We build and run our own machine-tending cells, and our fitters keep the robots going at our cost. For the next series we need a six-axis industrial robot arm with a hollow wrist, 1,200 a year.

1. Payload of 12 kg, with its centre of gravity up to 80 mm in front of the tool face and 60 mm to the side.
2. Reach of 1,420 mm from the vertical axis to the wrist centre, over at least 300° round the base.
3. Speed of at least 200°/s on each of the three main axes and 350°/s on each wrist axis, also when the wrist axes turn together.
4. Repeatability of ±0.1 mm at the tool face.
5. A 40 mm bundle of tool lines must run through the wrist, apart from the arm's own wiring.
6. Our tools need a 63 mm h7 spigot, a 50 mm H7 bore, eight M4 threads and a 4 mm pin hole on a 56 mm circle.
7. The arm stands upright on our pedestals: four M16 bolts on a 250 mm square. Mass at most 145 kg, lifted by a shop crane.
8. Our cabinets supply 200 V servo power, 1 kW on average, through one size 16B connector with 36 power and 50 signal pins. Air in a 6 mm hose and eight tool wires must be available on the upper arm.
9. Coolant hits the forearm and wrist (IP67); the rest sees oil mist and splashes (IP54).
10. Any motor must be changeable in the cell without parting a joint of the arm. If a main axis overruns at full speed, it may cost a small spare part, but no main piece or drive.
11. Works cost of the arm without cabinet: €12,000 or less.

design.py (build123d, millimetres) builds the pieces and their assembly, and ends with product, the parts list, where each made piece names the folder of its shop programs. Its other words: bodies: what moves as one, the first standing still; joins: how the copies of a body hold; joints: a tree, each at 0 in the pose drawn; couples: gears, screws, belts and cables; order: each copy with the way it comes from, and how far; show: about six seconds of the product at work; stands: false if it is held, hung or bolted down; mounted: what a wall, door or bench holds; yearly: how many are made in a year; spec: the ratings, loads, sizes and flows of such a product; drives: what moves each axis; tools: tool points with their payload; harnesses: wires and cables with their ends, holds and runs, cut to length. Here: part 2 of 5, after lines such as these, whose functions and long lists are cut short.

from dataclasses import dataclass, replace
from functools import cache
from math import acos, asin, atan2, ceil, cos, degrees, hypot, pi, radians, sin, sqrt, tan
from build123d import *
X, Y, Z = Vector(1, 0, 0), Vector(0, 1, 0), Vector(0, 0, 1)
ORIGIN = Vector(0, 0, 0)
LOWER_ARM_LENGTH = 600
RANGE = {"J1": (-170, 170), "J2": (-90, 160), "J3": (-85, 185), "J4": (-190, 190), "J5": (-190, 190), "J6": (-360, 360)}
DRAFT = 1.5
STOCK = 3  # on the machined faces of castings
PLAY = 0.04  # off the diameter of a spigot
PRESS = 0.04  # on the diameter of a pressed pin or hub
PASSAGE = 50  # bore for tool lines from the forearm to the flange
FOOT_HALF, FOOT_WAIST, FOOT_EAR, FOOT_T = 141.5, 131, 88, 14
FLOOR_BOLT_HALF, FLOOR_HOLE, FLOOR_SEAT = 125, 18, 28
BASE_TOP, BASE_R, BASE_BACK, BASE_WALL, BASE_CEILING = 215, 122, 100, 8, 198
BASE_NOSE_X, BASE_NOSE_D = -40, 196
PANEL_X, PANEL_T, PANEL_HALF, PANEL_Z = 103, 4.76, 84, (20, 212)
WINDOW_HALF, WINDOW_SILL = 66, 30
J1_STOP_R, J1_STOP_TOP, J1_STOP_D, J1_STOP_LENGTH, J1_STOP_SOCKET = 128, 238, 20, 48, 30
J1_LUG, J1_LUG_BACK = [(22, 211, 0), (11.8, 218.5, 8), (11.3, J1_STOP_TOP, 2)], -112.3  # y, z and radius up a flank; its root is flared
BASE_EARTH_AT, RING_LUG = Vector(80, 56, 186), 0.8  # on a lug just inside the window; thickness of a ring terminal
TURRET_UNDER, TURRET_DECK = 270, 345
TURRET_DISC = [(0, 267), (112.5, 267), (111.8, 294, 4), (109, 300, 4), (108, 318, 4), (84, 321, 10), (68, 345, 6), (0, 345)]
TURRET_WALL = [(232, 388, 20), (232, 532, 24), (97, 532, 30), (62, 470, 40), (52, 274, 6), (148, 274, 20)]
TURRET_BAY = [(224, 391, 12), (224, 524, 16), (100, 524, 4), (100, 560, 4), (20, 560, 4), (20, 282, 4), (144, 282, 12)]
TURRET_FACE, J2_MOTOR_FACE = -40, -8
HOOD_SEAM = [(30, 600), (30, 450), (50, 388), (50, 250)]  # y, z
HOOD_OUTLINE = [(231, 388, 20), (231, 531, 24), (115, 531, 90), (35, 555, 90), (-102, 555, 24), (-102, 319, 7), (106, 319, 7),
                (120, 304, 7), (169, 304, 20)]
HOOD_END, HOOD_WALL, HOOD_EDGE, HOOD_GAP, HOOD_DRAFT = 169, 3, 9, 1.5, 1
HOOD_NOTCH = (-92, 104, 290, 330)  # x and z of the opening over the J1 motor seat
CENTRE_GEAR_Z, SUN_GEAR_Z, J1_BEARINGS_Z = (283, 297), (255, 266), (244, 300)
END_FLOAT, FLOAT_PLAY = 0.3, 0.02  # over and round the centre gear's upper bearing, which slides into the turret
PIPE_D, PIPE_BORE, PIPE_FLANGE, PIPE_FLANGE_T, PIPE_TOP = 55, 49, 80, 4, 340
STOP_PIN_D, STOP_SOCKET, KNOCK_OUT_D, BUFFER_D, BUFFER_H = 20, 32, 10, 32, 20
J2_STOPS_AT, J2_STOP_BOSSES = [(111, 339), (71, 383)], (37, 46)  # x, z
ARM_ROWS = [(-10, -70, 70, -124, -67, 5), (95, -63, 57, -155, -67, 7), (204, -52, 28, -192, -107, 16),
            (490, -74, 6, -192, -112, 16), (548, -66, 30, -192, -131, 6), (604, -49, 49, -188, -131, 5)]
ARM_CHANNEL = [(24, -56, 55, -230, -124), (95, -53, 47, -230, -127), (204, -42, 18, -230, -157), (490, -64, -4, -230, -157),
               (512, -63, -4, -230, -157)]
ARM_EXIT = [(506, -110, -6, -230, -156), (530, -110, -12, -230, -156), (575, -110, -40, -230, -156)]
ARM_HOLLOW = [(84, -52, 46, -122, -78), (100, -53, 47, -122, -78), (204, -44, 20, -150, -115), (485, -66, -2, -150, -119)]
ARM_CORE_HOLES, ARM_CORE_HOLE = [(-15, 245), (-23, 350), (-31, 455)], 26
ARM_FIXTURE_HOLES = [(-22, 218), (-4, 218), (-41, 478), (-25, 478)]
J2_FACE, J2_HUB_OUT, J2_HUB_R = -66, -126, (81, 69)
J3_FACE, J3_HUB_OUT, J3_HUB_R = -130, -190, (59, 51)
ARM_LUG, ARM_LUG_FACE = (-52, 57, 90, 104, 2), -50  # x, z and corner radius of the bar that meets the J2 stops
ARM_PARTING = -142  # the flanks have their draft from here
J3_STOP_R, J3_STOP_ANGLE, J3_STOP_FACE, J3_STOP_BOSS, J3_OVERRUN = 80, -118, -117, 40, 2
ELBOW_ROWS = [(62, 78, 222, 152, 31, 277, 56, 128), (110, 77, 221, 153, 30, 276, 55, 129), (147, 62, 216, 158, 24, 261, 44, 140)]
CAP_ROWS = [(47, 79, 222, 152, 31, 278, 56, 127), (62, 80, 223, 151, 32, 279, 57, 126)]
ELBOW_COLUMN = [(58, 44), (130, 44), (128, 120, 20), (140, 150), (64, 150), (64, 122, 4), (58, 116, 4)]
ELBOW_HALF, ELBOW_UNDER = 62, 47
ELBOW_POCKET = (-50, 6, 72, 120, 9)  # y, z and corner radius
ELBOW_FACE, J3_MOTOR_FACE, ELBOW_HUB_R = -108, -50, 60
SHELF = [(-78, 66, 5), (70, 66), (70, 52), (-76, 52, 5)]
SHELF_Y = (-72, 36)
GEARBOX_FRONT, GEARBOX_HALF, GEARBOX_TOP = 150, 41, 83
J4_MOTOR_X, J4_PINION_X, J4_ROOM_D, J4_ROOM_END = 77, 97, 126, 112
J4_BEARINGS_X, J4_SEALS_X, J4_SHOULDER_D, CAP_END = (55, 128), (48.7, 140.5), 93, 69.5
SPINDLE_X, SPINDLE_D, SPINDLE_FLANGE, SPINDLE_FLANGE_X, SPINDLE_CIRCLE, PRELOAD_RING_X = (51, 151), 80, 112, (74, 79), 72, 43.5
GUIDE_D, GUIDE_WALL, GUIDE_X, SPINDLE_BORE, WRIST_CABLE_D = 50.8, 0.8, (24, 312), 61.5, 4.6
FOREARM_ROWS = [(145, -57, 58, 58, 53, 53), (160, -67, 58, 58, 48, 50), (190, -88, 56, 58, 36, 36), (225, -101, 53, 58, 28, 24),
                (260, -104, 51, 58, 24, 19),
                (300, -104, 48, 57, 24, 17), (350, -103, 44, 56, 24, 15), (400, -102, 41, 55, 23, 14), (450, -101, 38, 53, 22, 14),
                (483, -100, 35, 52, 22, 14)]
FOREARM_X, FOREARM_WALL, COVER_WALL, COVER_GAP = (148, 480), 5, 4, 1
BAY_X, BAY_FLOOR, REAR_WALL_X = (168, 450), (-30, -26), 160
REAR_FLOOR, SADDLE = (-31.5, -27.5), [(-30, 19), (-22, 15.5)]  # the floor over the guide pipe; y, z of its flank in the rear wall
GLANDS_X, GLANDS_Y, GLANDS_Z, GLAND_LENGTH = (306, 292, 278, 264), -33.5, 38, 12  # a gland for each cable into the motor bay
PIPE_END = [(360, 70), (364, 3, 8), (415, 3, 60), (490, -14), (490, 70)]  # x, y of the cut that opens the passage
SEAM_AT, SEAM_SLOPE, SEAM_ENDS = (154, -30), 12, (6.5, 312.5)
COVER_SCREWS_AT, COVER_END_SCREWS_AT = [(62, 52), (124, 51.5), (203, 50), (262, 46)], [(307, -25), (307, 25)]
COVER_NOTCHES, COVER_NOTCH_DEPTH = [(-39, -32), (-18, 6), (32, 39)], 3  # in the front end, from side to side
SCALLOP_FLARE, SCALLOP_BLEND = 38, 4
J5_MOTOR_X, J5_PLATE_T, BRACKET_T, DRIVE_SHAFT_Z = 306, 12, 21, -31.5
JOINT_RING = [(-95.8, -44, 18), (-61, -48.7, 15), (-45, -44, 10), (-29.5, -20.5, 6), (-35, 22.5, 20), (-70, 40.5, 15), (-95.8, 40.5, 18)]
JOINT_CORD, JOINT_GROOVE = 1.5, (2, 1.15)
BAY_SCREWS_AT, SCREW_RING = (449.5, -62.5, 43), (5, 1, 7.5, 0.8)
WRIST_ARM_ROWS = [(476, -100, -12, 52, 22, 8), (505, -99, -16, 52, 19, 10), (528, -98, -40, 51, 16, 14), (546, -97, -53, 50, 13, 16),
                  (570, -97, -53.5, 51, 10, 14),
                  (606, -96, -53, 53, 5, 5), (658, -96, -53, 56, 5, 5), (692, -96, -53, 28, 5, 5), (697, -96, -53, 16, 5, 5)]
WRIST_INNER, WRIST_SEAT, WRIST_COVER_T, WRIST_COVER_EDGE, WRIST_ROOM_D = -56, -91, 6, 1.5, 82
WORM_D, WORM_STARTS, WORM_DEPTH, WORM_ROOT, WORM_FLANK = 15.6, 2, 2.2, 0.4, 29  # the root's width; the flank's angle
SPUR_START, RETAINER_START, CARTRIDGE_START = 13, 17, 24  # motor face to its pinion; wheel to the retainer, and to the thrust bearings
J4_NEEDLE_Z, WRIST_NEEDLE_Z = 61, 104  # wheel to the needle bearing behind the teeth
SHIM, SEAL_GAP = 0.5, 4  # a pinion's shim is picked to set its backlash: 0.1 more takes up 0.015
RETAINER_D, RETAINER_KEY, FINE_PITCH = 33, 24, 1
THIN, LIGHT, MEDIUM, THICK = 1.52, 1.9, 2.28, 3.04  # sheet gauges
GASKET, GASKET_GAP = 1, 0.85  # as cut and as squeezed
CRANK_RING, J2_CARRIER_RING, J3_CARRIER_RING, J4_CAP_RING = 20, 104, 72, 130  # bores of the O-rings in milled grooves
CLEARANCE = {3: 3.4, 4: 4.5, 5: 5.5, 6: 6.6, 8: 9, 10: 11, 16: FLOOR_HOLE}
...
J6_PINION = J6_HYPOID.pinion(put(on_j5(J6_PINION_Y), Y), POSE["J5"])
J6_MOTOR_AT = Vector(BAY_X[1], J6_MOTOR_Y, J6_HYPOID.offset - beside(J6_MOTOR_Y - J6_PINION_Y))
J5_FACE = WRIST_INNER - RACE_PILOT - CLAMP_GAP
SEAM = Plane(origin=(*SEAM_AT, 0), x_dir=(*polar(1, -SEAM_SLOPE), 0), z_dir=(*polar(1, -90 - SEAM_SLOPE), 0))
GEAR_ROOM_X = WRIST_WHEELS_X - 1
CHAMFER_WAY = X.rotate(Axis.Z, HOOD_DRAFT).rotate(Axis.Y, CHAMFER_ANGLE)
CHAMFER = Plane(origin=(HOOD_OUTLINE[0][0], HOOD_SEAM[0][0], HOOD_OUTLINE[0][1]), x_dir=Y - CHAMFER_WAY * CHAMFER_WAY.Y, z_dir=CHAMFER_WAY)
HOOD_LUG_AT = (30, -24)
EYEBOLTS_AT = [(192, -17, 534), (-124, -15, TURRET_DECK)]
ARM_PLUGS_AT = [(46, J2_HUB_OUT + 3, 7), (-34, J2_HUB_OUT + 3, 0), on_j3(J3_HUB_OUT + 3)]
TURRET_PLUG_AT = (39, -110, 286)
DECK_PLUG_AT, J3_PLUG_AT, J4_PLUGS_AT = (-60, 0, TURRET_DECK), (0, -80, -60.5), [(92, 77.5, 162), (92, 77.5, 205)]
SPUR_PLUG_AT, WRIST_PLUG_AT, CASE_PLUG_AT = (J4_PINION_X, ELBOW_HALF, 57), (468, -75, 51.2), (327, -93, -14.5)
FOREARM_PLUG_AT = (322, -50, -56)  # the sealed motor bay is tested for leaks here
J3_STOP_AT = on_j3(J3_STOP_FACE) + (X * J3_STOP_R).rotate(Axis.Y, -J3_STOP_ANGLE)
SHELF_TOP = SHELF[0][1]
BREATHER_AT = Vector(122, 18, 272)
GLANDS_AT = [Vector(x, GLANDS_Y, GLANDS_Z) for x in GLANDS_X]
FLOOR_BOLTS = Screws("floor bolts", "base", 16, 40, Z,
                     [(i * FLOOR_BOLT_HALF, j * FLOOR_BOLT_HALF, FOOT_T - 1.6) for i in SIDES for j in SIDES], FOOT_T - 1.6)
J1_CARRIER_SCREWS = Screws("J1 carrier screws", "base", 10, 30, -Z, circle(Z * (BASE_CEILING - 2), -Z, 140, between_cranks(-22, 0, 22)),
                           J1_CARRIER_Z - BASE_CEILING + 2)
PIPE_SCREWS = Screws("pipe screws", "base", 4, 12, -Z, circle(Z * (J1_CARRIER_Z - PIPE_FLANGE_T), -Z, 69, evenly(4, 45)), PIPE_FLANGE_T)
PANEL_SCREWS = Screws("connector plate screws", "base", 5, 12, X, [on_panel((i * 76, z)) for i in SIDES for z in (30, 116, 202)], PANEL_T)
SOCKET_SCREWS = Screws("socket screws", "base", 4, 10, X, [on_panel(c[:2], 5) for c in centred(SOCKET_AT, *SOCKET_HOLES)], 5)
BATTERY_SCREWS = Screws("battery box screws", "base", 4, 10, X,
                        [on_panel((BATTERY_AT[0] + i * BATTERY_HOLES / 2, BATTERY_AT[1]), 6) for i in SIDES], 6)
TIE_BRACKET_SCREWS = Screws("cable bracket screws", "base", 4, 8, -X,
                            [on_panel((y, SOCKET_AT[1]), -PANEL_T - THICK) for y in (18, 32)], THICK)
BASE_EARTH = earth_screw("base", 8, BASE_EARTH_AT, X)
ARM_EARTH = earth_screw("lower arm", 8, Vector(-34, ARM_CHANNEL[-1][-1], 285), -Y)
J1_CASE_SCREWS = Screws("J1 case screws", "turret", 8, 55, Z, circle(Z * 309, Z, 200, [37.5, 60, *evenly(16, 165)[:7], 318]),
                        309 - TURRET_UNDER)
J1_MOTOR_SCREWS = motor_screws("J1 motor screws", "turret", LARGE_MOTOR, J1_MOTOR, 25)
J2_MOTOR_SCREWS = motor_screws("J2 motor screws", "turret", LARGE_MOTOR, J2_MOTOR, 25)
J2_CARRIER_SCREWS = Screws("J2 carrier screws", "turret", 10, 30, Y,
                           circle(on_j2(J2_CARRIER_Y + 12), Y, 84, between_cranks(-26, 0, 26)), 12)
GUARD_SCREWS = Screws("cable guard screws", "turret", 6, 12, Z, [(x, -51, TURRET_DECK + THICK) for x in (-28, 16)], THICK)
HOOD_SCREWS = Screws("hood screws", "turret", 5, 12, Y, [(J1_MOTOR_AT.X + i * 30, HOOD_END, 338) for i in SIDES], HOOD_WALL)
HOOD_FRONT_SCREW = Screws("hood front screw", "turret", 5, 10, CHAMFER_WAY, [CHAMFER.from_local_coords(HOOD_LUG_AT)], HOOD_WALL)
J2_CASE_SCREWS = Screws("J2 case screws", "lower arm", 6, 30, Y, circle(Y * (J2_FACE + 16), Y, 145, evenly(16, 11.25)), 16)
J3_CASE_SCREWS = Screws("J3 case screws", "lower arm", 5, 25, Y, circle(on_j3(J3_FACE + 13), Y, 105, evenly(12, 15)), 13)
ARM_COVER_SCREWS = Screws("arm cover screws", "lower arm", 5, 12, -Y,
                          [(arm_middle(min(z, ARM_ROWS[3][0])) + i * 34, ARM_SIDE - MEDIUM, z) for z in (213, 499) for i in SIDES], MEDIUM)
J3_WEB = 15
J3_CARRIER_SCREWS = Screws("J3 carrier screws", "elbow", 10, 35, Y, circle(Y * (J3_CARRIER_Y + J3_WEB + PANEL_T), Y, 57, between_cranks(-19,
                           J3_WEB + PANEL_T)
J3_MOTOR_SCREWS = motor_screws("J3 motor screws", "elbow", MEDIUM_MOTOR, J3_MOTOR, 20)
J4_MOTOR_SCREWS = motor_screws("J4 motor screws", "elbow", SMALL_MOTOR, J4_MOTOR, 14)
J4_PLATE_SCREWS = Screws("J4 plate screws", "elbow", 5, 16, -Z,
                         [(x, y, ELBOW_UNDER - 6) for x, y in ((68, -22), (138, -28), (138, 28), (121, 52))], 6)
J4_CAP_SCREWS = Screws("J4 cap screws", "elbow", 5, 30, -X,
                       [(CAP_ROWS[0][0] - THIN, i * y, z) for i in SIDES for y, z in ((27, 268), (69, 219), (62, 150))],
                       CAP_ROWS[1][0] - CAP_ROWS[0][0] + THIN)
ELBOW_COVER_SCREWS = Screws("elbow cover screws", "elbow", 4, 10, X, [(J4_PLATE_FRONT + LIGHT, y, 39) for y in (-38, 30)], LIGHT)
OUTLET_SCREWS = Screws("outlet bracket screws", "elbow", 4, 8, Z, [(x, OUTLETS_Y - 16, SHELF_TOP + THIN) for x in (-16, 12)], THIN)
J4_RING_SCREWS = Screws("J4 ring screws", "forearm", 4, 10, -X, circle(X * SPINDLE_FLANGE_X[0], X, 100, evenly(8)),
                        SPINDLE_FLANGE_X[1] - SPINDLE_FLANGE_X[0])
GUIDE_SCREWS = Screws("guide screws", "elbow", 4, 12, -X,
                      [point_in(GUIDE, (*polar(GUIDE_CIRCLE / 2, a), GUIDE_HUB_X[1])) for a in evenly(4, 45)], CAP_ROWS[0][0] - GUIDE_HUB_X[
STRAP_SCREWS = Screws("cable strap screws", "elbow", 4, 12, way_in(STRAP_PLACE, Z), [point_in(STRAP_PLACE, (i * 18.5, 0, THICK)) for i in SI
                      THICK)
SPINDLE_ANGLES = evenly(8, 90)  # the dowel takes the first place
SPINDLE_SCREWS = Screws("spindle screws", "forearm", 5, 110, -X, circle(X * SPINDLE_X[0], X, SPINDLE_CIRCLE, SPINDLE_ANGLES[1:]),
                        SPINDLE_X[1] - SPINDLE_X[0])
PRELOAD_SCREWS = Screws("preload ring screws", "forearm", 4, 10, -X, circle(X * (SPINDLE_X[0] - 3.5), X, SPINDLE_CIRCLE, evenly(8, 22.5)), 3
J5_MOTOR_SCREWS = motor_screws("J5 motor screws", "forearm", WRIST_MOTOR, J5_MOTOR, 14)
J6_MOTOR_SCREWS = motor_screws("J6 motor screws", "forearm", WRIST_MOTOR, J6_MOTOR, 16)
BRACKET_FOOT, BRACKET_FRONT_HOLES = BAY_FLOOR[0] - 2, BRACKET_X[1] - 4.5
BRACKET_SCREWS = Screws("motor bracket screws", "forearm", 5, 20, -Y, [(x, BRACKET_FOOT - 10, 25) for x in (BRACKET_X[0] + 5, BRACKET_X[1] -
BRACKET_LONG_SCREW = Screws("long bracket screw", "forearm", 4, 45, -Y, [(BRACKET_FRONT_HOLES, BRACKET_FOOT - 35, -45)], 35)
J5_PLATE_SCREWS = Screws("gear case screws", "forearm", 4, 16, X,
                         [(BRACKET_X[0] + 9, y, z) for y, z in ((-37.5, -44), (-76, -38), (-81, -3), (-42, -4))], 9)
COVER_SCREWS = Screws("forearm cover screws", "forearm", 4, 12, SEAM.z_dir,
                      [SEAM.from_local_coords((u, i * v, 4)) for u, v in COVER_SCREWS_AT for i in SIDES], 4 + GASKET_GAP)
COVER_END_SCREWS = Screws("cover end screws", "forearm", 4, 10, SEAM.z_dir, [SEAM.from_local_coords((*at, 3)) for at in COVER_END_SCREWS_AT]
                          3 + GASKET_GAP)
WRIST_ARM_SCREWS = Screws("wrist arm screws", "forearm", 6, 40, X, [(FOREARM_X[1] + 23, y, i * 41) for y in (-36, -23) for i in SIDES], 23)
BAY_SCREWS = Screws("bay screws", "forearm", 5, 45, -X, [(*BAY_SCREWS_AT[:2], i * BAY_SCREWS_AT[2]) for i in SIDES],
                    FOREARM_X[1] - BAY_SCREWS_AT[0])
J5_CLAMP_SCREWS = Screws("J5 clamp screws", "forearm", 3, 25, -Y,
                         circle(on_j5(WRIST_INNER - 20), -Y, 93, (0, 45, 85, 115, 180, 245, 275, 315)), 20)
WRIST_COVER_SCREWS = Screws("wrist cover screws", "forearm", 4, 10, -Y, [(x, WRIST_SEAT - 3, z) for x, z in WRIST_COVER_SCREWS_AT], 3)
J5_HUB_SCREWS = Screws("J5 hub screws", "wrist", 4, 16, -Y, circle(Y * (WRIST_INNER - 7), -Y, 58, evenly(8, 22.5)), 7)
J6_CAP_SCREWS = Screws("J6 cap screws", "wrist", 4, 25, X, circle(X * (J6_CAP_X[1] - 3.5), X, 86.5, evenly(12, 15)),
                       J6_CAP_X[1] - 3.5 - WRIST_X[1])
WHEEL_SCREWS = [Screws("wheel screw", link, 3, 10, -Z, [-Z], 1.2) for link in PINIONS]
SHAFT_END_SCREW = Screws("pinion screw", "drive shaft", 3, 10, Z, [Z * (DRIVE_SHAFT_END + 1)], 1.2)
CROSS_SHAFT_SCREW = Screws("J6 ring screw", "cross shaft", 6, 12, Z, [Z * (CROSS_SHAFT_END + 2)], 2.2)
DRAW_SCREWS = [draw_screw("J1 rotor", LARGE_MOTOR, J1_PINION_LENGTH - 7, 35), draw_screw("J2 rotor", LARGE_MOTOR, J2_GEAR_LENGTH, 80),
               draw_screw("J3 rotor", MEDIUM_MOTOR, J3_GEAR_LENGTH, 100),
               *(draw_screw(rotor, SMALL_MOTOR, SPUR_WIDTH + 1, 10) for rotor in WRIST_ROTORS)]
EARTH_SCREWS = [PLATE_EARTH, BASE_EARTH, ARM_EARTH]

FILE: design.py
SCREWS = [J1_CARRIER_SCREWS, PIPE_SCREWS, PANEL_SCREWS, SOCKET_SCREWS, BATTERY_SCREWS, TIE_BRACKET_SCREWS, *EARTH_SCREWS,
          J1_CASE_SCREWS, J1_MOTOR_SCREWS, J2_MOTOR_SCREWS, J2_CARRIER_SCREWS, GUARD_SCREWS, HOOD_SCREWS, HOOD_FRONT_SCREW,
          J2_CASE_SCREWS, J3_CASE_SCREWS, ARM_COVER_SCREWS, J3_CARRIER_SCREWS, J3_MOTOR_SCREWS, J4_MOTOR_SCREWS, J4_PLATE_SCREWS,
          J4_CAP_SCREWS, ELBOW_COVER_SCREWS, OUTLET_SCREWS, J4_RING_SCREWS, SPINDLE_SCREWS, PRELOAD_SCREWS, J5_MOTOR_SCREWS, J6_MOTOR_SCREWS,
          BRACKET_SCREWS, BRACKET_LONG_SCREW, J5_PLATE_SCREWS, COVER_SCREWS, COVER_END_SCREWS, WRIST_ARM_SCREWS, BAY_SCREWS,
          J5_CLAMP_SCREWS, WRIST_COVER_SCREWS, J5_HUB_SCREWS, J6_CAP_SCREWS, GUIDE_SCREWS, STRAP_SCREWS,
          *WHEEL_SCREWS, SHAFT_END_SCREW, CROSS_SHAFT_SCREW, *DRAW_SCREWS]

J1_CARRIER_DOWEL = Dowels("J1 carrier dowel", "base", 6, 12, -Z, circle(Z * J1_CARRIER_Z, Z, 152, [18]))
J1_CASE_DOWEL = Dowels("J1 case dowel", "turret", 6, 12, Z, circle(Z * TURRET_UNDER, Z, 204, [0]))
J2_DOWEL = Dowels("J2 carrier dowel", "turret", 6, 12, Y, circle(on_j2(J2_CARRIER_Y), Y, 92, [15]))
J3_DOWEL = Dowels("J3 carrier dowel", "elbow", 6, 12, Y, circle(Y * J3_CARRIER_Y, Y, 62, [18]))
J4_PLATE_DOWELS = Dowels("J4 plate dowels", "elbow", 4, 10, -Z, [(80, -30, ELBOW_UNDER), (140, 0, ELBOW_UNDER)])
SPINDLE_DOWEL = Dowels("spindle dowel", "forearm", 4, 10, -X, circle(X * SPINDLE_X[1], X, SPINDLE_CIRCLE, SPINDLE_ANGLES[:1]), 6)
WRIST_ARM_DOWELS = Dowels("wrist arm dowels", "forearm", 4, 10, X, [(FOREARM_X[1], -50, 42), (FOREARM_X[1], -24, -30)])
J5_HUB_DOWEL = Dowels("J5 hub dowel", "wrist", 4, 10, -Y, circle(Y * WRIST_INNER, -Y, 58, [180]))
J4_CAP_DOWEL = Dowels("J4 cap dowel", "elbow", 4, 10, -X, [(CAP_ROWS[1][0], -45, 137)])
BRACKET_DOWELS = Dowels("motor bracket dowels", "forearm", 4, 10, -Y,
                        [(x, BRACKET_FOOT, DRIVE_SHAFT_Z) for x in (BRACKET_X[0] + 4.5, BRACKET_FRONT_HOLES)], 3)
J5_PLATE_DOWELS = Dowels("gear case dowels", "forearm", 4, 10, -X, [(BRACKET_X[0], -38, -15), (BRACKET_X[0], -84, -24)])
J5_CLAMP_DOWEL = Dowels("J5 clamp dowel", "forearm", 4, 10, Y, circle(on_j5(J5_FACE), -Y, 94, [22]), 3)
DOWELS = [J1_CARRIER_DOWEL, J1_CASE_DOWEL, J2_DOWEL, J3_DOWEL, J4_PLATE_DOWELS, SPINDLE_DOWEL, WRIST_ARM_DOWELS, J5_HUB_DOWEL, J4_CAP_DOWEL,
          BRACKET_DOWELS, J5_PLATE_DOWELS, J5_CLAMP_DOWEL]


# ---------------------------------------------------------------- base
BASE_WINDOW = rect(-WINDOW_HALF, WINDOW_HALF, WINDOW_SILL, BASE_CEILING - 1, 8)


def base_plan(inset):
    r, back = BASE_R - inset, BASE_BACK - inset
    return [(back, -r, 18 - inset), (back, r, 18 - inset), (-r, r, r - 1), (-r, -r, r - 1)]


def base_nose(top):
    return boss((BASE_NOSE_X, 0, -STOCK), Z, BASE_NOSE_D, top + STOCK)


def j1_lug():
    """The lug on the nose that the J1 stop meets."""
    with BuildPart() as lug:
        add(prism([*J1_LUG, *((-y, z, r) for y, z, r in J1_LUG[::-1])], Plane.YZ.offset(-150), X, 50))
        add(prism(rect(-150, J1_LUG_BACK, -30, 30), Plane.XY.offset(BASE_TOP - 6), Z, 40, DRAFT), mode=Mode.INTERSECT)
        add(base_nose(J1_STOP_TOP + 5), mode=Mode.INTERSECT)
    return lug.part


@cache
def base_skin():
    ear = [(FOOT_WAIST, FOOT_EAR - 16, 20), (FOOT_HALF, FOOT_EAR, 20), (FOOT_HALF, FOOT_HALF, 16), (FOOT_EAR, FOOT_HALF, 20),
           (FOOT_EAR - 16, FOOT_WAIST, 20)]
    foot = [(*tuple(Vector(u, v).rotate(Axis.Z, a))[:2], r) for a in evenly(4) for u, v, r in ear]
    with BuildPart() as skin:
        add(prism(foot, Plane.XY.offset(-STOCK), Z, FOOT_T + STOCK, DRAFT, 2))
        add(prism(base_plan(0), Plane.XY, Z, BASE_TOP - 1, DRAFT, 4))
        fillet([e for e in skin.edges() if abs(e.bounding_box().min.Z - FOOT_T) + abs(e.bounding_box().max.Z - FOOT_T) < 0.01 and max(abs(e.center().X), abs(e.center().Y)) < BASE_R], 6)
        add(boss(Z * BASE_CEILING, Z, J1_REDUCER.carrier + 12, BASE_TOP + STOCK - BASE_CEILING))
        add(prism(rect(60, PANEL_X + 7, -PANEL_HALF - 6, PANEL_HALF + 6, 8), Plane.XY, Z, BASE_TOP - 0.5, 1.1, 2))
        add(base_nose(BASE_TOP - 1.5))
        add(j1_lug())
    return skin.part


@cache
def base_room():
    with BuildPart() as room:
        add(prism(base_plan(BASE_WALL), Plane.XY.offset(-STOCK - 1), Z, BASE_CEILING + STOCK + 1, DRAFT, 4))
        add(boss((BASE_NOSE_X, 0, -STOCK - 1), Z, BASE_NOSE_D - 2 * BASE_WALL - 4, BASE_CEILING - 10, 12))
        add([boss(s + Z * 8, -Z, 24, 10) for s in J1_CARRIER_SCREWS.at(0)], mode=Mode.SUBTRACT)
        add(prism(BASE_WINDOW, Plane.YZ.offset(78), X, 40))
        add(rod(Z * 190, Z, PIPE_FLANGE + 6, 40))
        add(prism(rect(-8, 18, -8, 8, 3), frame(BASE_EARTH_AT + X * 2, X), -X, 16), mode=Mode.SUBTRACT)
    return room.part


CRANK_MOUTHS = circle(Z * J1_CARRIER_Z, Z, 2 * J1_REDUCER.crank_r, CRANK_ANGLES)  # each has an O-ring
BASE_CUTS = [
    faced("foot", -Z, ORIGIN, centred((0, 0), 340, 340, 26)),
    *FLOOR_BOLTS.holes(), bored("floor bolt seats", Z, FLOOR_BOLTS.at(3), FLOOR_SEAT, 3),
    *J1_CARRIER_SCREWS.holes(sunk=3, end=J1_CARRIER_SCREWS.grip + 1),
    faced("reducer pad", Z, Z * BASE_TOP, J1_REDUCER.case + 4),
    seat("J1 carrier pilot", Z, [Z * BASE_TOP], J1_REDUCER.carrier, BASE_TOP - J1_CARRIER_Z),
    J1_CARRIER_DOWEL.slot(Z * J1_CARRIER_Z), *[o_ring_groove(Z, mouth, CRANK_RING) for mouth in CRANK_MOUTHS],
    faced("connector face", X, X * (PANEL_X - GASKET_GAP), rect(-125, 125, FOOT_T + 2, 250, 26), 9, Y),
    PANEL_SCREWS.threads(), faced("earth lug", X, BASE_EARTH_AT, rect(-15, 7, -9.5, 9.5, 6), 2.5), BASE_EARTH.threads(),
]


def make_base():
    with BuildPart() as casting:
        add(base_skin())
        add(base_room(), mode=Mode.SUBTRACT)
    return machined(casting.part, BASE_CUTS)


# ---------------------------------------------------------------- turret and motor hood
def past_seam(shift, toward):
    """All that lies on one side of the seam between turret and hood."""
    seam = [(y + shift, z) for y, z in HOOD_SEAM]
    return prism([*seam, (toward * 250, seam[-1][1]), (toward * 250, seam[0][1])], Plane.YZ.offset(-150), X, 450)


def turret_wall():
    with BuildPart() as wall:
        add(prism(TURRET_WALL, side_view(), -Y, -TURRET_FACE - 3, DRAFT, 6))
        add(prism(TURRET_WALL, side_view(), Y, 55, DRAFT))
        add(past_seam(0, 1), mode=Mode.SUBTRACT)
    return wall.part


def turret_bay():
    return prism(TURRET_BAY, side_view(J2_MOTOR_FACE + STOCK), Y, 80)


@cache
def turret_body():
    """The disc with the J1 motor seat, and the pads and lugs."""
    mx, my, half = J1_MOTOR_AT.X, J1_MOTOR_AT.Y, LARGE_MOTOR.square / 2 + 1
    with BuildPart() as body:
        add(turned(TURRET_DISC))
        add(prism(rect(mx - half, mx + half, my - half, my + half, 12), Plane.XY.offset(TURRET_DECK + STOCK), -Z, 20, DRAFT, 3))
        add(prism(rect(mx - 38, mx + 38, 40, my + 38, 36), Plane.XY.offset(TURRET_DECK - 10), -Z, 67, DRAFT, 2))
        add([boss((s.X, my + 50, s.Z), Y, 14, HOOD_END - HOOD_WALL + 2 - my - 50) for s in HOOD_SCREWS.at(0)])
        add(boss(on_j2(TURRET_FACE + 12), -Y, J2_REDUCER.case - 4, 12 + STOCK))
        add([boss((x, J2_MOTOR_FACE + STOCK, z), -Y, d, J2_MOTOR_FACE - TURRET_FACE + 2 * STOCK)
             for (x, z), d in zip(J2_STOPS_AT, J2_STOP_BOSSES)])
        add(boss((-J1_STOP_R, 0, TURRET_UNDER - STOCK), Z, 2 * J1_STOP_D + 2, J1_STOP_SOCKET + 12, 6))
        add(prism(rect(222, 239, 436, 463, 4), side_view(-20), -Y, 20, DRAFT, 2))  # zero mark of J2
        add(prism(rect(24, 55, 271, 300, 5), side_view(-70), -Y, 42, DRAFT, 2))
        add(prism(rect(-139, -60, -29, 14, 12), Plane.XY.offset(TURRET_UNDER - STOCK), Z, TURRET_DECK - TURRET_UNDER + STOCK + 2, DRAFT, 2))
        add(prism(rect(-40, 28, -61, -34, 8), Plane.XY.offset(315), Z, TURRET_DECK + 2 - 315, DRAFT, 1.5))
        add(boss(Vector(EYEBOLTS_AT[0]) - Z * 8, Z, 25, 10))
    return body.part


def turret_core():
    return turned([(0, 235), (83, 235), (85, TURRET_UNDER - STOCK), (84, J1_BEARINGS_Z[1] - STOCK, 4), (27, J1_BEARINGS_Z[1] - STOCK, 4),
                   (25, 370), (0, 370)])


def hood_lug():
    return prism(centred((HOOD_LUG_AT[0] - 13, HOOD_LUG_AT[1]), 44, 20, 6), CHAMFER.offset(-1.2), -CHAMFER_WAY, 10)


TURRET_CUTS = [
    faced("J1 face", -Z, Z * TURRET_UNDER, 310),
    seat("J1 case pilot", -Z, [Z * TURRET_UNDER], J1_REDUCER.pilot, J1_REDUCER.pilot_h + 0.5),
    bored("centre gear room", -Z, [Z * TURRET_UNDER], 176, J1_BEARINGS_Z[1] - TURRET_UNDER),
    seat("centre gear bearing", -Z, [Z * J1_BEARINGS_Z[1]], CENTRE_BEARING[1] + FLOAT_PLAY, CENTRE_BEARING[2] + END_FLOAT, lead=1),
    seat("pipe seal", -Z, [Z * (J1_BEARINGS_Z[1] + CENTRE_BEARING[2])], PIPE_SEAL[1], PIPE_SEAL[2] + 2),
    bored("pipe passage", -Z, [Z * (J1_BEARINGS_Z[1] + 20)], PIPE_D + 5, 27),
    J1_CASE_DOWEL.slot(Z * TURRET_UNDER), seat("J1 stop socket", -Z, [(-J1_STOP_R, 0, TURRET_UNDER)], J1_STOP_D, J1_STOP_SOCKET),
    faced("J1 motor face", Z, J1_MOTOR_AT, centred((0, 0), 140, 140, 11)),
    faced("guard and eyebolt pads", Z, Z * TURRET_DECK, rect(-150, 36, -70, 26, 11)),
    seat("J1 motor spigot", Z, [J1_MOTOR_AT], LARGE_MOTOR.spigot, LARGE_MOTOR.spigot_h + 1),
    bored("J1 pinion room", Z, [J1_MOTOR_AT], 40, TURRET_DECK - CENTRE_GEAR_Z[0] + 3),
    J1_MOTOR_SCREWS.threads(20), *J1_CASE_SCREWS.holes(sunk=36), GUARD_SCREWS.threads(),
    faced("front eyebolt pad", Z, EYEBOLTS_AT[0], 32),
    *[tapped("eyebolt", Z, [at], 8, 15) for at in EYEBOLTS_AT],
    faced("J2 face", -Y, on_j2(TURRET_FACE), J2_REDUCER.case + 4),
    seat("J2 carrier pilot", -Y, [on_j2(TURRET_FACE)], J2_REDUCER.carrier, J2_CARRIER_Y - TURRET_FACE),
    bored("J2 input gear passage", -Y, [on_j2(J2_CARRIER_Y)], 40, 14),
    J2_DOWEL.slot(on_j2(J2_CARRIER_Y)),
    o_ring_groove(-Y, on_j2(J2_CARRIER_Y), J2_CARRIER_RING),
    *[faced("J2 stop pad", -Y, (x, TURRET_FACE, z), d + 3) for (x, z), d in zip(J2_STOPS_AT, J2_STOP_BOSSES)],
    *stop_sockets(-Y, [(x, TURRET_FACE, z) for x, z in J2_STOPS_AT], 4),
    faced("grease port pad", -Y, TURRET_PLUG_AT, 24, 3), *port("grease inlet", -Y, [TURRET_PLUG_AT], 45),
    *port("grease outlet", Z, [DECK_PLUG_AT], 46),
    faced("J2 motor face", Y, on_j2(J2_MOTOR_FACE), centred((0, 0), 133, 133, 11), STOCK + 1),
    seat("J2 motor spigot", Y, [on_j2(J2_MOTOR_FACE)], LARGE_MOTOR.spigot, J2_MOTOR_FACE - J2_CARRIER_Y - J2_CARRIER_SCREWS.grip),
    *J2_CARRIER_SCREWS.holes(), J2_MOTOR_SCREWS.threads(),
    *[faced("hood post", Y, s, 24) for s in HOOD_SCREWS.at(-HOOD_WALL)], HOOD_SCREWS.threads(),
    faced("hood lug", CHAMFER_WAY, HOOD_FRONT_SCREW.at(-HOOD_FRONT_SCREW.grip)[0], rect(-9.5, 20, -24, 24, 11), 4, CHAMFER.x_dir),
    HOOD_FRONT_SCREW.threads(12), tapped("equipment hole", X, [(TURRET_WALL[0][0], 28, 418)], 4, 10),
]


@cache
def turret_casting():
    with BuildPart() as casting:
        add(turret_wall())
        add(turret_bay(), mode=Mode.SUBTRACT)
        add(turret_body())
        add(hood_lug())
        add(turret_core(), mode=Mode.SUBTRACT)
    return casting.part


def make_turret():
    return machined(turret_casting(), TURRET_CUTS)


def inset(corners, by):
    """An anticlockwise outline moved inward."""
    points, moved = [Vector(u, v) for u, v, _ in corners], []
    for k, here in enumerate(points):
        come, go = (here - points[k - 1]).normalized(), (points[(k + 1) % len(points)] - here).normalized()
        spot = here + Z.cross(come + go) * (by / (1 + come.dot(go)))
        moved.append((spot.X, spot.Y, corners[k][2] - (by if come.cross(go).Z > 0 else -by)))
    return moved


def hood_form(wall):
    start = HOOD_SEAM[0][0]
    return prism(inset(HOOD_OUTLINE, wall), side_view(start), Y, HOOD_END - wall - start, HOOD_DRAFT, HOOD_EDGE - wall)


def hood_notch():
    (x0, x1, z0, z1), end = HOOD_NOTCH, HOOD_END - HOOD_EDGE - 1
    return prism([(x0, 0), (x1, 0), (x1 - 4, end, 4), (x0 + 4, end, 4)], Plane.XY.offset(z0), Z, z1 - z0)


HOOD_CUTS = [*HOOD_SCREWS.holes(), *HOOD_FRONT_SCREW.holes(start=-1)]


def make_motor_hood():
    with BuildPart() as hood:
        add(hood_form(0))
        add(hood_form(HOOD_WALL), mode=Mode.SUBTRACT)
        add(past_seam(HOOD_GAP, -1), mode=Mode.SUBTRACT)
        add(hood_notch(), mode=Mode.SUBTRACT)
    return machined(hood.part, HOOD_CUTS)


# ---------------------------------------------------------------- lower arm
def arm_section(z, rear, front, outer, inner, bevel):
    ridge, shoulder = max(ARM_PARTING, outer + 13), inner - 1.3 * bevel
    flank = [((ridge - outer) * tan(radians(1.2)), outer, 2), (0, ridge, 20), ((shoulder - ridge) * tan(radians(1.2)), shoulder, 4),
             (bevel, inner, 4)]
    return outline([*((front - by, y, r) for by, y, r in flank), *((rear + by, y, r) for by, y, r in flank[::-1])], Plane.XY.offset(z))


def arm_room(rows, radius):
    """A cored room, with draft toward its inner side."""
    def section(z, rear, front, outer, inner):
        by = (inner - outer) * tan(radians(DRAFT)) / 2
        return outline([(rear - by, outer, radius), (front + by, outer, radius), (front - by, inner, radius), (rear + by, inner, radius)],
                       Plane.XY.offset(z))
    return lofted([section(*row) for row in rows])


def arm_hubs():
    hub = lambda face, out, radii, z, *ridge: turned([(0, -STOCK), (radii[0], -STOCK), *ridge, (radii[1], face - out, 5), (0, face - out)],
                                                     put((0, face, z), -Y, 90))
    return [hub(J2_FACE, J2_HUB_OUT, J2_HUB_R, 0),
            hub(J3_FACE, J3_HUB_OUT, J3_HUB_R, LOWER_ARM_LENGTH, (J3_HUB_R[0] + 0.4, J3_FACE - ARM_PARTING))]


@cache
def arm_skin():
    with BuildPart() as skin:
        loft([arm_section(*row) for row in ARM_ROWS], ruled=True)
        add(arm_hubs())
        add(prism(rect(*ARM_LUG), side_view(-77), Y, ARM_LUG_FACE + 77, DRAFT, 1))
        add(boss(J3_STOP_AT - Y * 20, Y, J3_STOP_BOSS, 20 + STOCK))
        add(prism([(-26, -127), (5, -114, 75), (36, -127), (36, -170), (-26, -170)], Plane.XY.offset(-90), Z, 170), mode=Mode.SUBTRACT)  # scoop for the cable loop
        add(prism([(58, 60, 2), (90, 44), (90, 80), (56, 76, 2)], side_view(-80), -Y, 38), mode=Mode.SUBTRACT)  # notch of the zero mark
        add([boss(Vector(at) - Y * 12, Y, 23, 12, 1.5) for at in ARM_PLUGS_AT], mode=Mode.SUBTRACT)
    return skin.part


@cache
def arm_channel():
    with BuildPart() as channel:
        add(arm_room(ARM_CHANNEL, 8))
        add(arm_room(ARM_EXIT, 8))
        add(arm_hubs(), mode=Mode.SUBTRACT)
    return channel.part


@cache
def arm_hollow():
    with BuildPart() as hollow:
        add(arm_room(ARM_HOLLOW, 14))
        add([rod((x, -180, z), Y, ARM_CORE_HOLE, 50) for x, z in ARM_CORE_HOLES])
    return hollow.part


@cache
def arm_casting():
    with BuildPart() as casting:
        add(arm_skin())
        add([arm_channel(), arm_hollow()], mode=Mode.SUBTRACT)
    return casting.part


GATE_FLAT = LOWER_ARM_LENGTH + J3_HUB_R[0] - 1.2  # the casting's gate is milled off the crown of the hub

ARM_CUTS = [
    faced("gate flat", Y, (0, ARM_PARTING - 11, GATE_FLAT), rect(0, 20, -24, 24, 8.5), 27, Z),
    faced("J2 face", Y, Y * J2_FACE, 176), faced("J3 face", Y, on_j3(J3_FACE), J3_REDUCER.case + 8, 18),
    faced("J3 stop pad", Y, J3_STOP_AT, J3_STOP_BOSS + 3), *stop_sockets(Y, [J3_STOP_AT], 8),
    seat("J2 case pilot", Y, [Y * J2_FACE], J2_REDUCER.pilot, J2_REDUCER.pilot_h + 1),
    bored("J2 gear room", Y, [Y * (J2_FACE - J2_REDUCER.pilot_h)], 116, 15),
    seat("J3 case pilot", Y, [on_j3(J3_FACE)], J3_REDUCER.pilot, J3_REDUCER.pilot_h + 1),
    bored("J3 gear room", Y, [on_j3(J3_FACE - J3_REDUCER.pilot_h)], 86, 22),
    J2_CASE_SCREWS.threads(), J3_CASE_SCREWS.threads(),
    tapped("grease ports", -Y, ARM_PLUGS_AT, 12, 17.5),
    ARM_COVER_SCREWS.threads(), ARM_EARTH.threads(9),
    drilled("fixture holes", -Y, [(x, ARM_CHANNEL[-1][-1], z) for x, z in ARM_FIXTURE_HOLES], CLEARANCE[6], 51),
]


def make_lower_arm():
    return machined(arm_casting(), ARM_CUTS)


# ---------------------------------------------------------------- elbow casing and its rear cap
def octagon(half, top, bottom, roof, roof_z, keel, keel_z):
    right = [(keel, keel_z, 4), (half, bottom, 4), (half, top, 4), (roof, roof_z, 4)]
    return [*right, (0, roof_z + 0.8, 100), *((-y, z, r) for y, z, r in right[::-1])]


def octagons(rows, before=0, after=0):
    """The eight-sided housing, with stock before its first and after its last row."""
    spots = [rows[0][0] - before, *(row[0] for row in rows[1:-1]), rows[-1][0] + after]
    return lofted([outline(octagon(*row[1:]), Plane.YZ.offset(x)) for x, row in zip(spots, rows)])


def j3_stop_lug():
    """The sector on the hub whose two ends meet the stop on the lower arm."""
    clear = degrees(asin(BUFFER_D / 2 / J3_STOP_R)) + J3_OVERRUN
    first, last = J3_STOP_ANGLE - RANGE["J3"][0] + clear, J3_STOP_ANGLE - RANGE["J3"][1] - clear + 360
    tip, root, quarter = J3_STOP_R + 6, ELBOW_HUB_R - 8, (last - first) / 4
    crown = tip / cos(radians(quarter))
    corners = [(root, first, 2), (tip, first, 3), (crown, first + quarter, 70), (crown, last - quarter, 70), (tip, last, 3), (root, last, 2)]
    return prism([(*polar(r, a), edge) for r, a, edge in corners], side_view(ELBOW_FACE + 13), -Y, 12.5, DRAFT, 1)


@cache
def elbow_skin():
    gearbox = rect(100, GEARBOX_FRONT, ELBOW_UNDER - STOCK + 0.5, GEARBOX_TOP, 4)
    with BuildPart() as skin:
        add(octagons(ELBOW_ROWS, 2, 2))
        for side, width in zip(SIDES, SHELF_Y):
            add(prism(ELBOW_COLUMN, side_view(), Y * side, ELBOW_HALF, 1.1, 2.5))
            add(prism(gearbox, side_view(), Y * side, GEARBOX_HALF, 1.1, 2.5))
            add(prism(SHELF, side_view(), Y * side, abs(width), 1.1, 2))
        add(boss(Y * (J3_MOTOR_FACE + STOCK), -Y, 2 * ELBOW_HUB_R + 2, J3_MOTOR_FACE - ELBOW_FACE + 2 * STOCK, 4))
        add(prism([(-75, 60, 3), (-75, 44, 4), (-50, 0, 4), (40, -30, 4), (84, 50, 4), (84, 100, 4), (56, 100, 4), (30, 60, 4)],
                  side_view(J3_MOTOR_FACE - 1), -Y, 19, DRAFT, 2))
        add(prism([(104, -61, 5), (137, -60, 4), (137, -44, 4), (104, -40, 5)], Plane.XY.offset(50), Z, 80, 0, 3))  # rib up the front corner
        add(prism(rect(62, 88, 90, 108, 3), side_view(-58), -Y, 19, DRAFT, 2))  # lug on the column
        add([j3_stop_lug(), boss(BREATHER_AT - Z * 9, Z, 18, 11)])
        add(prism(rect(-28, 40, -4, 30, 6), Plane.XY.offset(SHELF_TOP - 4), Z, 6, DRAFT, 1))
        add(prism([(132, 36), (150, 36), (150, 70), (108, 70)], Plane.XY.offset(GEARBOX_TOP + 1), Z, 44), mode=Mode.SUBTRACT)
    return skin.part


@cache
def elbow_core():
    start, end = ELBOW_ROWS[0][0] - 30, ELBOW_ROWS[-1][0] + 30
    room, bore = J4_ROOM_D / 2 - STOCK, SPINDLE_D / 2 + 2
    web = J3_CARRIER_Y - STOCK, J3_CARRIER_Y + J3_WEB + STOCK
    return [turned([(0, start), (room, start), (room, J4_ROOM_END - STOCK, 4), (bore, J4_ROOM_END - STOCK, 4), (bore, end), (0, end)],
                   put(on_j4(0), X)),
            turned([(0, -135), (35, -135), (36.5, web[0], 3), (12, web[0], 2), (12, web[1], 2), (35, web[1], 3), (35, -30), (0, -30)],
                   put(ORIGIN, Y)),
            prism(rect(*ELBOW_POCKET), Plane.YZ.offset(50), X, 68, DRAFT, 6)]


CARTRIDGE_END = CARTRIDGE_START + 2 * PINION_BEARING[2]


def pinion_bores(pinions, needle, reach):
    """From the spur wheel's side: the retainer's thread, and the seats of the thrust bearings, the lip seal and the needle bearing."""
    way, at = way_in(pinions[0], -Z), lambda z: [point_in(place, Z * z) for place in pinions]
    seal_end = needle - SEAL_GAP
    seal_mouth, needle_end = seal_end - PINION_SEAL[2] - 1, needle + NEEDLE_BEARING[2]
    return [seat("thrust bearings", way, at(RETAINER_START), PINION_BEARING[1], CARTRIDGE_END - RETAINER_START),
            bored("way to the seal", way, at(CARTRIDGE_END), PINION_SEAL[1] + 1, seal_mouth - CARTRIDGE_END),
            seat("pinion seal", way, at(seal_mouth), PINION_SEAL[1], seal_end - seal_mouth, lead=0),
            seat("needle bearing", way, at(seal_end), NEEDLE_BEARING[1] - PRESS, needle_end - seal_end, lead=0),
            drilled("pinion passage", way, at(needle_end), WORM_D + 1.9, reach),
            tapped("retainer", way, at(RETAINER_START), RETAINER_D, CARTRIDGE_START - RETAINER_START + 1.5 * FINE_PITCH)]


J4_SEAT_AT = point_in(J4_PINION, Z * RETAINER_START)
ELBOW_CUTS = [
    faced("J3 face", -Y, Y * ELBOW_FACE, 2 * ELBOW_HUB_R + 10),
    seat("J3 carrier pilot", -Y, [Y * ELBOW_FACE], J3_REDUCER.carrier, J3_CARRIER_Y - ELBOW_FACE),
    bored("J3 input gear passage", -Y, [Y * J3_CARRIER_Y], 30, 17), J3_DOWEL.slot(Y * J3_CARRIER_Y),
    o_ring_groove(-Y, Y * J3_CARRIER_Y, J3_CARRIER_RING),
    drilled("J3 carrier screws", -Y, J3_CARRIER_SCREWS.at(-J3_CARRIER_SCREWS.grip), CLEARANCE[J3_CARRIER_SCREWS.m], J3_WEB + 1),
    faced("J3 motor face", Y, Y * J3_MOTOR_FACE, centred((0, 0), 92, 92, 11), STOCK + 1),
    seat("J3 motor spigot", Y, [Y * J3_MOTOR_FACE], MEDIUM_MOTOR.spigot, 5, lead=0),
    bored("J3 screw room", Y, [Y * J3_MOTOR_FACE], 76, J3_MOTOR_FACE - J3_CARRIER_Y - J3_WEB),
    J3_MOTOR_SCREWS.threads(),
    faced("cap face", -X, on_j4(ELBOW_ROWS[0][0]), rect(-76, 110, -110, 110, 26)),
    seat("J4 gear room", -X, [on_j4(ELBOW_ROWS[0][0])], J4_ROOM_D, J4_ROOM_END - ELBOW_ROWS[0][0]),
    o_ring_groove(-X, on_j4(ELBOW_ROWS[0][0]), J4_CAP_RING),
    J4_CAP_SCREWS.threads(), J4_CAP_DOWEL.holes(1),
    faced("J4 face", X, on_j4(ELBOW_ROWS[-1][0]), 170, 7),
    seat("J4 front bearing and seal", X, [on_j4(ELBOW_ROWS[-1][0])], J4_BEARING[1], ELBOW_ROWS[-1][0] - J4_BEARINGS_X[1] + SHIM),
    bored("J4 shoulder", X, [on_j4(J4_BEARINGS_X[1])], J4_SHOULDER_D, J4_BEARINGS_X[1] - J4_ROOM_END + 0.5),
    faced("motor plate face", -Z, Z * ELBOW_UNDER, rect(46, 175, -85, 46, 11)),
    faced("J4 spur gear room", -Z, J4_SEAT_AT, rect(-33, 20, -18.5, 24, 11), J4_SEAT_AT.Z - ELBOW_UNDER),
    *pinion_bores([J4_PINION], J4_NEEDLE_Z, 28), tapped("oil ports", Y, [SPUR_PLUG_AT], 10, 12),
    *port("grease outlet", -Z, [J3_PLUG_AT], 24), *port("oil ports", Y, J4_PLUGS_AT[:1], 31),
    tapped("oil ports", Y, J4_PLUGS_AT[1:], 10, 12),
    J4_PLATE_SCREWS.threads(), J4_PLATE_DOWELS.holes(1),
    faced("outlet pad", Z, Z * SHELF_TOP, rect(-40, 42, -16, 42, 11), 3), OUTLET_SCREWS.threads(),
    faced("breather pad", Z, BREATHER_AT, 20), *port("breather", Z, [BREATHER_AT], 31),
    tapped("equipment holes", -Y, [(x, SHELF_Y[0], 58) for x in (-65, -35)], 6, 10),
    tapped("J4 stop holes", X, [(ELBOW_ROWS[-1][0], i * 30, 146) for i in SIDES], 5, 8),
]


def make_elbow_casing():
    with BuildPart() as casting:
        add(elbow_skin())
        add(elbow_core(), mode=Mode.SUBTRACT)
    return machined(casting.part, ELBOW_CUTS)


CAP_CUTS = [
    faced("spigot end", X, on_j4(CAP_END), 150), faced("joint face", X, on_j4(CAP_ROWS[1][0]), 200, 11, island=J4_ROOM_D - PLAY),
    bored("J4 shoulder", X, [on_j4(CAP_END)], J4_SHOULDER_D, 5), J4_CAP_DOWEL.slot(on_j4(CAP_ROWS[1][0])),
    faced("rear face", -X, on_j4(CAP_ROWS[0][0]), 220),
    seat("J4 rear bearing and seal", -X, [on_j4(CAP_ROWS[0][0])], J4_BEARING[1], J4_BEARINGS_X[0] + J4_BEARING[2] + SHIM - CAP_ROWS[0][0]),
    *J4_CAP_SCREWS.holes(start=THIN), GUIDE_SCREWS.threads(),
]


def cap_casting():
    with BuildPart() as cap:
        add(octagons(CAP_ROWS, 2, 2))
        add(boss(on_j4(CAP_ROWS[1][0]), X, J4_ROOM_D + 5, CAP_END - CAP_ROWS[1][0] + 2, 1))
        add(turned([(0, -18), (43, -18), (42, 2), (43, 10), (0, 10)], put(on_j4(CAP_ROWS[1][0]), X)), mode=Mode.SUBTRACT)
    return cap.part


def make_j4_cap():
    return machined(cap_casting(), CAP_CUTS)


# ---------------------------------------------------------------- forearm and its cover
def limb_section(x, top, bottom, half, top_r, bottom_r, wall=0, lean=DRAFT):
    """A rounded box across the forearm, with draft from the parting and toward the cover."""
    top, bottom, half, fall = top + wall, bottom - wall, half - wall, half * tan(radians(DRAFT))
    top_r, bottom_r = top_r - wall, bottom_r - wall
    upper, lower = (half + (y + 10) * tan(radians(lean)) for y in (top, bottom))
    corners = [(top + fall, -upper, top_r), (bottom - fall, -lower, bottom_r), (bottom, 0, 40), (bottom - fall, lower, bottom_r),
               (top + fall, upper, top_r), (top, 0, 40)]
    return outline(corners, Plane.YZ.offset(x))


@cache
def forearm_form(wall=0):
    return lofted([limb_section(*row, wall) for row in FOREARM_ROWS], ruled=False)


def across(corners):
    """An outline in x and y, right through the forearm."""
    return prism(corners, Plane.XY.offset(-100), Z, 200)


def over_seam(lift, gap=0, draft=0):
    """The room of the cover: all that lies over the seam, between its ends."""
    return prism(rect(SEAM_ENDS[0] + gap, SEAM_ENDS[1] - gap, -90, 90), SEAM.offset(lift), SEAM.z_dir, 100, draft)


def cover_ribs():
    """Ribs that carry the threads for the cover out to the wall."""
    return [prism(rect(u - 5, u + 5, *sorted((i * (v - 5), i * (v + 24))), 4.9), SEAM.offset(-15), SEAM.z_dir, 15 + STOCK)
            for u, v in COVER_SCREWS_AT for i in SIDES]


def floor_line(side):
    """x and y of the step in the upper (0) or lower (1) side of the bay's floor."""
    x = BRACKET_X[0] - 2 * side
    return [(x, REAR_FLOOR[side]), (x, BAY_FLOOR[side])]


def bay_screw_room(seat):
    """The hollow in the bay's wall for the head and the key, round the pad of the seat."""
    return turned([(0, 1), (4.4, 1), (4.5, -1), (6, -1), (6, 55), (0, 55)], put(seat, -X))


@cache
def motor_bay():
    """The bay of the J5 and J6 motors, closed by the floor and the cover."""
    rear, front = BAY_X[0], BAY_X[1] - 1.5
    with BuildPart() as bay:
        add(forearm_form(FOREARM_WALL))
        add(across([(rear, -120), (rear, REAR_FLOOR[0]), *floor_line(0), (front, BAY_FLOOR[0]), (front, -120)]), mode=Mode.INTERSECT)
        add([*cover_ribs(), prism(rect(BRACKET_X[0] - 1, BRACKET_X[1], -70, 30, 4), side_view(BAY_FLOOR[0] + 1), -Y, 2 + STOCK),
             prism(rect(GLANDS_X[-1] - 8, GLANDS_X[0] + 8, GLANDS_Z - 7, 70, 6), side_view(GLANDS_Y - 2), Y, 6)], mode=Mode.SUBTRACT)
        add([bay_screw_room(seat) for seat in BAY_SCREWS.at(0)])
    return bay.part


@cache
def forearm_passage():
    """The passage under the floor, for the guide pipe and the cables round it, and beyond it for the tool lines."""
    saddle = [(-40, SADDLE[0][1]), *SADDLE]
    with BuildPart() as passage:
        add(forearm_form(FOREARM_WALL))
        add(across([(REAR_WALL_X, REAR_FLOOR[1]), *floor_line(1), (400, BAY_FLOOR[1], 10), (400, 80), (REAR_WALL_X, 80)]), mode=Mode.INTERSECT)
        # The rib under the motor bracket's pad runs from wall to wall, so that the riser over it feeds the pad
        add([boss(X * FOREARM_X[0], X, SPINDLE_D + 6, 20),
             prism(rect(BRACKET_X[0] - 1, BRACKET_X[1] + 1, -70, 70, 5), side_view(BAY_FLOOR[1] - 1), Y, 12)], mode=Mode.SUBTRACT)
        add(passage_core())
        add(passage_mouth() - prism([*saddle, *((y, -z) for y, z in saddle[::-1])], Plane.YZ.offset(FOREARM_X[0] - STOCK + 0.1), X, 40))
    return passage.part


def passage_mouth():
    return rod(X * 110, X, SPINDLE_BORE + 0.5, 65)


def passage_core():
    step, wide, narrow = floor_line(1)[0][0] - 1, -REAR_FLOOR[1] - 0.1, PASSAGE / 2 + 0.5
    return turned([(0, 110), (wide, 110), (wide, step), (narrow, step + 2), (narrow, 530), (0, 530)], ALONG_X)


@cache
def forearm_skin():
    with BuildPart() as skin:
        add(forearm_form())
        add(drafted_block(rect(FOREARM_X[0] - STOCK + 0.1, FOREARM_X[1] + STOCK - 0.1, -120, 80), 70), mode=Mode.INTERSECT)
        add([across(PIPE_END), over_seam(STOCK - 1.5)], mode=Mode.SUBTRACT)
    return skin.part


@cache
def forearm_casting():
    with BuildPart() as casting:
        add(forearm_skin())
        add([motor_bay(), forearm_passage()], mode=Mode.SUBTRACT)
    return casting.part


BULKHEAD_T = FOREARM_X[1] - BAY_X[1]
FRONT = X * FOREARM_X[1]
FOREARM_CUTS = [
    faced("J4 face", -X, X * FOREARM_X[0], 150),
    seat("spindle pilot", -X, [X * FOREARM_X[0]], SPINDLE_D, SPINDLE_X[1] - FOREARM_X[0]),
    SPINDLE_SCREWS.threads(), SPINDLE_DOWEL.holes(1),
    faced("wrist face", X, FRONT, rect(-130, 20, -85, 85, 26), side=Y),
    faced("spur gear room", X, X * GEAR_ROOM_X, rect(-92.6, -59.8, -41.5, 37.5, 15), FOREARM_X[1] - GEAR_ROOM_X, Y),
    bored("drive shaft pinion room", X, [FRONT + (0, DRIVE_SHAFT_Y, DRIVE_SHAFT_Z)], 21, FOREARM_X[1] - GEAR_ROOM_X),
    bored("wheel screw room", X, [place.position - X for place in (J5_PINION, J6_PINION)], 14, 3.5),
    seat("drive shaft bearing and seal", X, [(GEAR_ROOM_X, DRIVE_SHAFT_Y, DRIVE_SHAFT_Z)], SHAFT_BEARING[1], GEAR_ROOM_X - BAY_X[1] - 1.5),
    drilled("way for the coupling", X, [(BAY_X[1] + 1.5, DRIVE_SHAFT_Y, DRIVE_SHAFT_Z)], COUPLING_D + 1, 3.5),
    seat("J6 motor spigot", X, [J6_MOTOR_AT + X * BULKHEAD_T], WRIST_MOTOR.spigot, BULKHEAD_T + 2),
    Cut("O-ring groove", "groove", X, [FRONT], *JOINT_GROOVE, JOINT_RING, Y),
    drilled("way to the J6 motor threads", X, J6_MOTOR_SCREWS.at(-WRIST_MOTOR.flange - BULKHEAD_T), 5.5, FOREARM_X[1] - GEAR_ROOM_X),
    tapped("J6 motor screws", X, J6_MOTOR_SCREWS.at(BAY_X[1] - WRIST_MOTOR.flange - GEAR_ROOM_X), WRIST_MOTOR.screw, GEAR_ROOM_X - BAY_X[1] + 3),
    drilled("bay screws", X, BAY_SCREWS.at(-BAY_SCREWS.grip), CLEARANCE[BAY_SCREWS.m], BAY_SCREWS.grip + 1.5),
    bored("bay screw O-rings", X, BAY_SCREWS.at(-BAY_SCREWS.grip), *SCREW_RING[2:]),
    bored("bay screw seats", -X, BAY_SCREWS.at(1.5), HEAD[BAY_SCREWS.m] + 1, 1.5),
    WRIST_ARM_SCREWS.threads(), WRIST_ARM_DOWELS.holes(1),
    faced("J6 motor face", -Y, Y * (BAY_FLOOR[0] - 1), rect(BAY_X[1] - 12, BAY_X[1], -33.5, 42, 5.9), 72),
    faced("motor bracket pad", -Y, Y * BRACKET_FOOT, rect(BRACKET_X[0] - 13, BRACKET_X[1] + 6, -49.3, 30.8, 6), 4),
    BRACKET_SCREWS.threads(), BRACKET_LONG_SCREW.threads(), BRACKET_DOWELS.holes(1),
    faced("gland pad", -Y, Y * GLANDS_Y, rect(GLANDS_X[-1] - 10, GLANDS_X[0] + 10, GLANDS_Z - 10, GLANDS_Z + 7.5, 6), 3),
    tapped("glands", -Y, GLANDS_AT, 8, REAR_FLOOR[1] - GLANDS_Y + 2.5),
    faced("cover seam", SEAM.z_dir, SEAM.offset(-GASKET_GAP).origin, rect(SEAM_ENDS[0] + 0.3, SEAM_ENDS[1] + 0.3, -72, 72, 8.5), 9,
          SEAM.x_dir),
    COVER_SCREWS.threads(), COVER_END_SCREWS.threads(),
    tapped("test port", -Z, [FOREARM_PLUG_AT], 8, 9), tapped("grease port", Z, [WRIST_PLUG_AT], 10, 13),
]


def make_forearm():
    return machined(forearm_casting(), FOREARM_CUTS)


def scallop(at, toward, radius, floor):
    """The flared hollow that a screw of the cover stands in."""
    reach = radius / sin(radians(SCALLOP_FLARE))
    corners = [(-reach, 0, radius), *((22, i * (22 + reach) * tan(radians(SCALLOP_FLARE)), 1) for i in SIDES)]
    return prism(corners, Plane(SEAM.location * Pos(*at, floor) * Rot(0, 0, toward)), SEAM.z_dir, 90, -DRAFT)


def flank_scallops(wall=0):
    return [scallop((u, i * v), 90 * i, 4.3 + wall, -5) for u, v in COVER_SCREWS_AT for i in SIDES]


@cache
def cover_room():
    with BuildPart() as room:
        add(forearm_form(COVER_WALL))
        add(over_seam(-3, 8, DRAFT), mode=Mode.INTERSECT)
        for back in (*flank_scallops(3.2), *(scallop(at, 0, 6.3, -5) for at in COVER_END_SCREWS_AT)):
            add(back, mode=Mode.SUBTRACT)
    return room.part


@cache
def cover_skin():
    with BuildPart() as skin:
        add(forearm_form())
        add(over_seam(-2, COVER_GAP, DRAFT), mode=Mode.INTERSECT)
        add(flank_scallops(), mode=Mode.SUBTRACT)
        crown = skin.faces().filter_by(GeomType.BSPLINE)
        walls = [f for f in skin.faces() if f not in crown and abs(f.center().Z) > 30]
        fillet([e for wall in walls for e in wall.edges() if e in crown.edges()], SCALLOP_BLEND)
        add([prism(centred((u, i * v), 24, 8.4, 1), SEAM.offset(-2), SEAM.z_dir, COVER_SCREWS.grip - GASKET_GAP + 2, DRAFT)
             for u, v in COVER_SCREWS_AT for i in SIDES])
        add([scallop(at, 0, 4, COVER_END_SCREWS.grip - GASKET_GAP) for at in COVER_END_SCREWS_AT]
            + [prism(rect(SEAM_ENDS[1] - COVER_GAP - COVER_NOTCH_DEPTH, SEAM_ENDS[1] + 5, *notch, 1), SEAM.offset(-3), SEAM.z_dir, 20, -DRAFT)
               for notch in COVER_NOTCHES], mode=Mode.SUBTRACT)
    return skin.part


COVER_CUTS = [faced("seam", -SEAM.z_dir, SEAM.origin, rect(-25, 345, -90, 90, 26), side=SEAM.x_dir),
              *(drilled(s.name, -SEAM.z_dir, s.at(GASKET_GAP - s.grip), CLEARANCE[s.m], s.grip) for s in (COVER_SCREWS, COVER_END_SCREWS))]


def make_forearm_cover():
    return machined(cover_skin() - cover_room(), COVER_CUTS)


# ---------------------------------------------------------------- wrist arm, its cover, and the wrist housing
@cache
def wrist_arm_skin():
    with BuildPart() as skin:
        loft([limb_section(*row) for row in WRIST_ARM_ROWS], ruled=True)
        add(drafted_block(rect(FOREARM_X[1] - STOCK, WRIST_ARM_ROWS[-1][0] - 0.2, -120, 0), 60), mode=Mode.INTERSECT)
    return skin.part


def wrist_arm_core():
    return [rod(X * (FOREARM_X[1] - 30), X, PASSAGE + 1, 90), rod(on_j5(-120), Y, WRIST_ROOM_D - 2 * STOCK, 90)]
